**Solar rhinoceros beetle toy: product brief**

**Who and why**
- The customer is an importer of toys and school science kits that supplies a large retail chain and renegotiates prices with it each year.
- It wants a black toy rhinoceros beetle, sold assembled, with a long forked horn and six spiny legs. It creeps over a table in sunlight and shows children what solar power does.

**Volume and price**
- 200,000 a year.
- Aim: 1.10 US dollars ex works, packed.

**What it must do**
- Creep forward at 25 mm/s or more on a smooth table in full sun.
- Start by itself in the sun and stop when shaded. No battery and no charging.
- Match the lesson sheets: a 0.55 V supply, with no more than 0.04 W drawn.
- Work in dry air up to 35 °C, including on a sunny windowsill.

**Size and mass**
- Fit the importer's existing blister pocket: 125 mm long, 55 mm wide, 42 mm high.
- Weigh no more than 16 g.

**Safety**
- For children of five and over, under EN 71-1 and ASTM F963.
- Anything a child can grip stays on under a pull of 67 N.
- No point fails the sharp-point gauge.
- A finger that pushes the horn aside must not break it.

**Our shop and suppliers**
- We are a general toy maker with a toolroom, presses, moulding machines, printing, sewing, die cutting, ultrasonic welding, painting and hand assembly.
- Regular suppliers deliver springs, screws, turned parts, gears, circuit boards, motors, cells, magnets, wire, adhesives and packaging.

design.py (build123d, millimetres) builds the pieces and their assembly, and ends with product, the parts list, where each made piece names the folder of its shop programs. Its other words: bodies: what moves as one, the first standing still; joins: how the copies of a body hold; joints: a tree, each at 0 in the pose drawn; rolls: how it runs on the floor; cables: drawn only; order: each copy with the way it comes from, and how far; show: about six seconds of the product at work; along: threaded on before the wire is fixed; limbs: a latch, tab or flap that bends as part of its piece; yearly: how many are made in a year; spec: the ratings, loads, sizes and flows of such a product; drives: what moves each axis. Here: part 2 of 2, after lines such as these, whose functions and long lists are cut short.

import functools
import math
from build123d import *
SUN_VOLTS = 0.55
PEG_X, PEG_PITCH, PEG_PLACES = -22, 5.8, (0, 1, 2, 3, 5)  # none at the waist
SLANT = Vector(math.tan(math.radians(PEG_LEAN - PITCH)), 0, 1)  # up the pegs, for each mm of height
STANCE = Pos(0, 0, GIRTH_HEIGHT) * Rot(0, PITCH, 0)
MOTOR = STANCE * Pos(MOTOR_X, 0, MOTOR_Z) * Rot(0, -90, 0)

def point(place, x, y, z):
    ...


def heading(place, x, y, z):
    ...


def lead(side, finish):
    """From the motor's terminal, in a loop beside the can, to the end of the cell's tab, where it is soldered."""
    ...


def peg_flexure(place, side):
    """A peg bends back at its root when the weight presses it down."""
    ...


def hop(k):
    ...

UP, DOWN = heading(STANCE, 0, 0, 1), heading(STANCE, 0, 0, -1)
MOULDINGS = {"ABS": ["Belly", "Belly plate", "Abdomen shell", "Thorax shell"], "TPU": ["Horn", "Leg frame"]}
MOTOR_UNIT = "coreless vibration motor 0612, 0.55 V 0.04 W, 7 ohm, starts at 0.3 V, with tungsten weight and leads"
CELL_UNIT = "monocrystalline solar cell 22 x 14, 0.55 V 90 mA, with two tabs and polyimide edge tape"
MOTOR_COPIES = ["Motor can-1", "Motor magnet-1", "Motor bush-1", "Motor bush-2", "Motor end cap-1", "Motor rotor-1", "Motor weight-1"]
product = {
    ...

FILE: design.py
    "yearly": 200000,
    "pieces": {
        **{name: {"folder": name.lower().replace(" ", "_"), "material": material, "finish": "black plastic"}
           for material, names in MOULDINGS.items() for name in names},
        "Dome": {"folder": "dome", "material": "PC", "finish": "clear"},
        "Peg pad": {"folder": "peg_pad", "material": "TPE", "finish": "black rubber"},
        "Cell pad": {"folder": "cell_pad", "material": "foam", "finish": "black rubber"},
        "Solar cell": {"bought": CELL_UNIT, "material": "silicon", "finish": "#161a2e plastic", "grams": 0.22},
        "Bus strip": {"bought": CELL_UNIT, "material": "copper", "finish": "tin", "grams": 0.02},
        "Back tab": {"bought": CELL_UNIT, "material": "copper", "finish": "tin", "grams": 0.006},
        "Edge tape": {"bought": CELL_UNIT, "material": "polyimide", "finish": "black plastic", "grams": 0.001},
        "Motor can": {"bought": MOTOR_UNIT, "material": "steel", "finish": "nickel", "grams": 0.6},
        "Motor magnet": {"bought": MOTOR_UNIT, "material": "NdFeB", "finish": "nickel", "grams": 0.5},
        "Motor bush": {"bought": MOTOR_UNIT, "material": "sintered bronze", "finish": "bronze", "grams": 0.01},
        "Motor end cap": {"bought": MOTOR_UNIT, "material": "PA6", "finish": "black plastic", "grams": 0.06},
        "Motor rotor": {"bought": MOTOR_UNIT, "material": "copper", "finish": "copper", "grams": 0.25},
        "Motor weight": {"bought": MOTOR_UNIT, "material": "tungsten alloy", "finish": "nickel", "grams": 0.91},  # 53.5 mm3 at 17 g/cm3
    },
    "bodies": {"body": ["Belly-1"], "rotor": ["Motor rotor-1", "Motor weight-1"]},
    # The leg frame and the peg pad are shut in between belly and plate, and the horn's key under the thorax: none of these is glued.
    "joins": [
        *[[f"{name}-1", "Belly-1", "glue"] for name in ["Belly plate", "Abdomen shell", "Thorax shell", "Motor can"]],
        ["Horn-1", "Belly-1", "press"],
        ["Cell pad-1", "Abdomen shell-1", "glue"],  # by the tape's own acrylic adhesive, on both faces
        ["Solar cell-1", "Cell pad-1", "glue"],
        ["Edge tape-1", "Solar cell-1", "glue"],
        ["Dome-1", "Abdomen shell-1", "glue"],  # at its rim and its four pins, with UV acrylic, which doesn't fog it
    ],
    "joints": [{"name": "shaker", "type": "hinge", "on": "body", "moves": "rotor", "at": point(MOTOR, 0, 0, 0), "axis": heading(MOTOR, 0, 0, 1)}],
    # Direct drive. The weight (0.91 g, 1 mm off the axis) must pull with more than the toy's 0.15 N: then once a turn
    # the soft pegs bend and push it forward, and once a turn they are unloaded and slip after it.
    # The motor gives 0.45 mN m/A, and its bushes drag in step with the weight's pull. The cell loses 2.2 mV/K:
    # cell at 25 C: 0.52 V, 42 mA, 4700 rpm, 0.23 N; at 60 C: 0.45 V, 34 mA, 4200 rpm, 0.18 N; at 75 C: 0.42 V, 31 mA, 4000 rpm, 0.16 N.
    "drives": [{"joint": "shaker", "by": ["Motor can-1", "Motor rotor-1"], "rated": 0.000019, "peak": 0.00003, "speed": 28200, "brake": False}],
    # One rail: the solar cell, 0.55 V and 90 mA in full sun. The motor takes 42 mA running and, as the cell sags, 67 mA stalled.
    # Plus: cell's back, back tab, red lead, motor. Minus: motor, blue lead, bus strip, cell's face. The leads are soldered to the tabs.
    # There is no board, driver, switch or sensor; shading the cell stops the toy. The leads are too short to reach the weight.
    "cables": [lead(-1, "red plastic"), lead(1, "blue plastic")],
    "order": [
        # the belly lies on its back until its plate is on
        {"put": ["Belly-1"]},
        {"put": ["Leg frame-1"], "from": DOWN, "travel": 10},
        {"group": "sole", "steps": [
            {"put": ["Belly plate-1"]},
            {"put": ["Peg pad-1"], "from": heading(STANCE, *SLANT.normalized()), "travel": 15},
        ]},
        {"put": ["@sole"], "from": DOWN, "travel": 10},
        {"put": MOTOR_COPIES, "from": UP, "travel": 12},
        {"put": ["Horn-1"], "from": UP, "travel": 10},
        {"put": ["Thorax shell-1"], "from": UP, "travel": 12},
        {"group": "back", "steps": [
            {"put": ["Abdomen shell-1"]},
            {"put": ["Cell pad-1"], "from": UP, "travel": 5},
            {"put": ["Solar cell-1", "Bus strip-1", "Back tab-1", "Edge tape-1"], "from": UP, "travel": 8},
        ]},
        # the back stands tail up on its front edge, over the motor's terminals, while the leads are soldered to the tabs, and is tried under a lamp before it is glued down
        {"put": ["@back"], "from": UP, "travel": 14},
        {"put": ["Dome-1"], "from": UP, "travel": 10},
    ],
    "limbs": [peg_flexure(place, side) for place in PEG_PLACES for side in (1, -1)],
    # It has no wheels and doesn't roll: it creeps over the floor on its pegs, some 30 mm a second in full sun
    "rolls": {"along": [1, 0, 0], "wheels": []},
    "show": [hop(k) for k in range(1, 13)],
    "spec": {"size": [110, 49, 37], "grams": 15, "volts": SUN_VOLTS, "watts": 0.04},
}
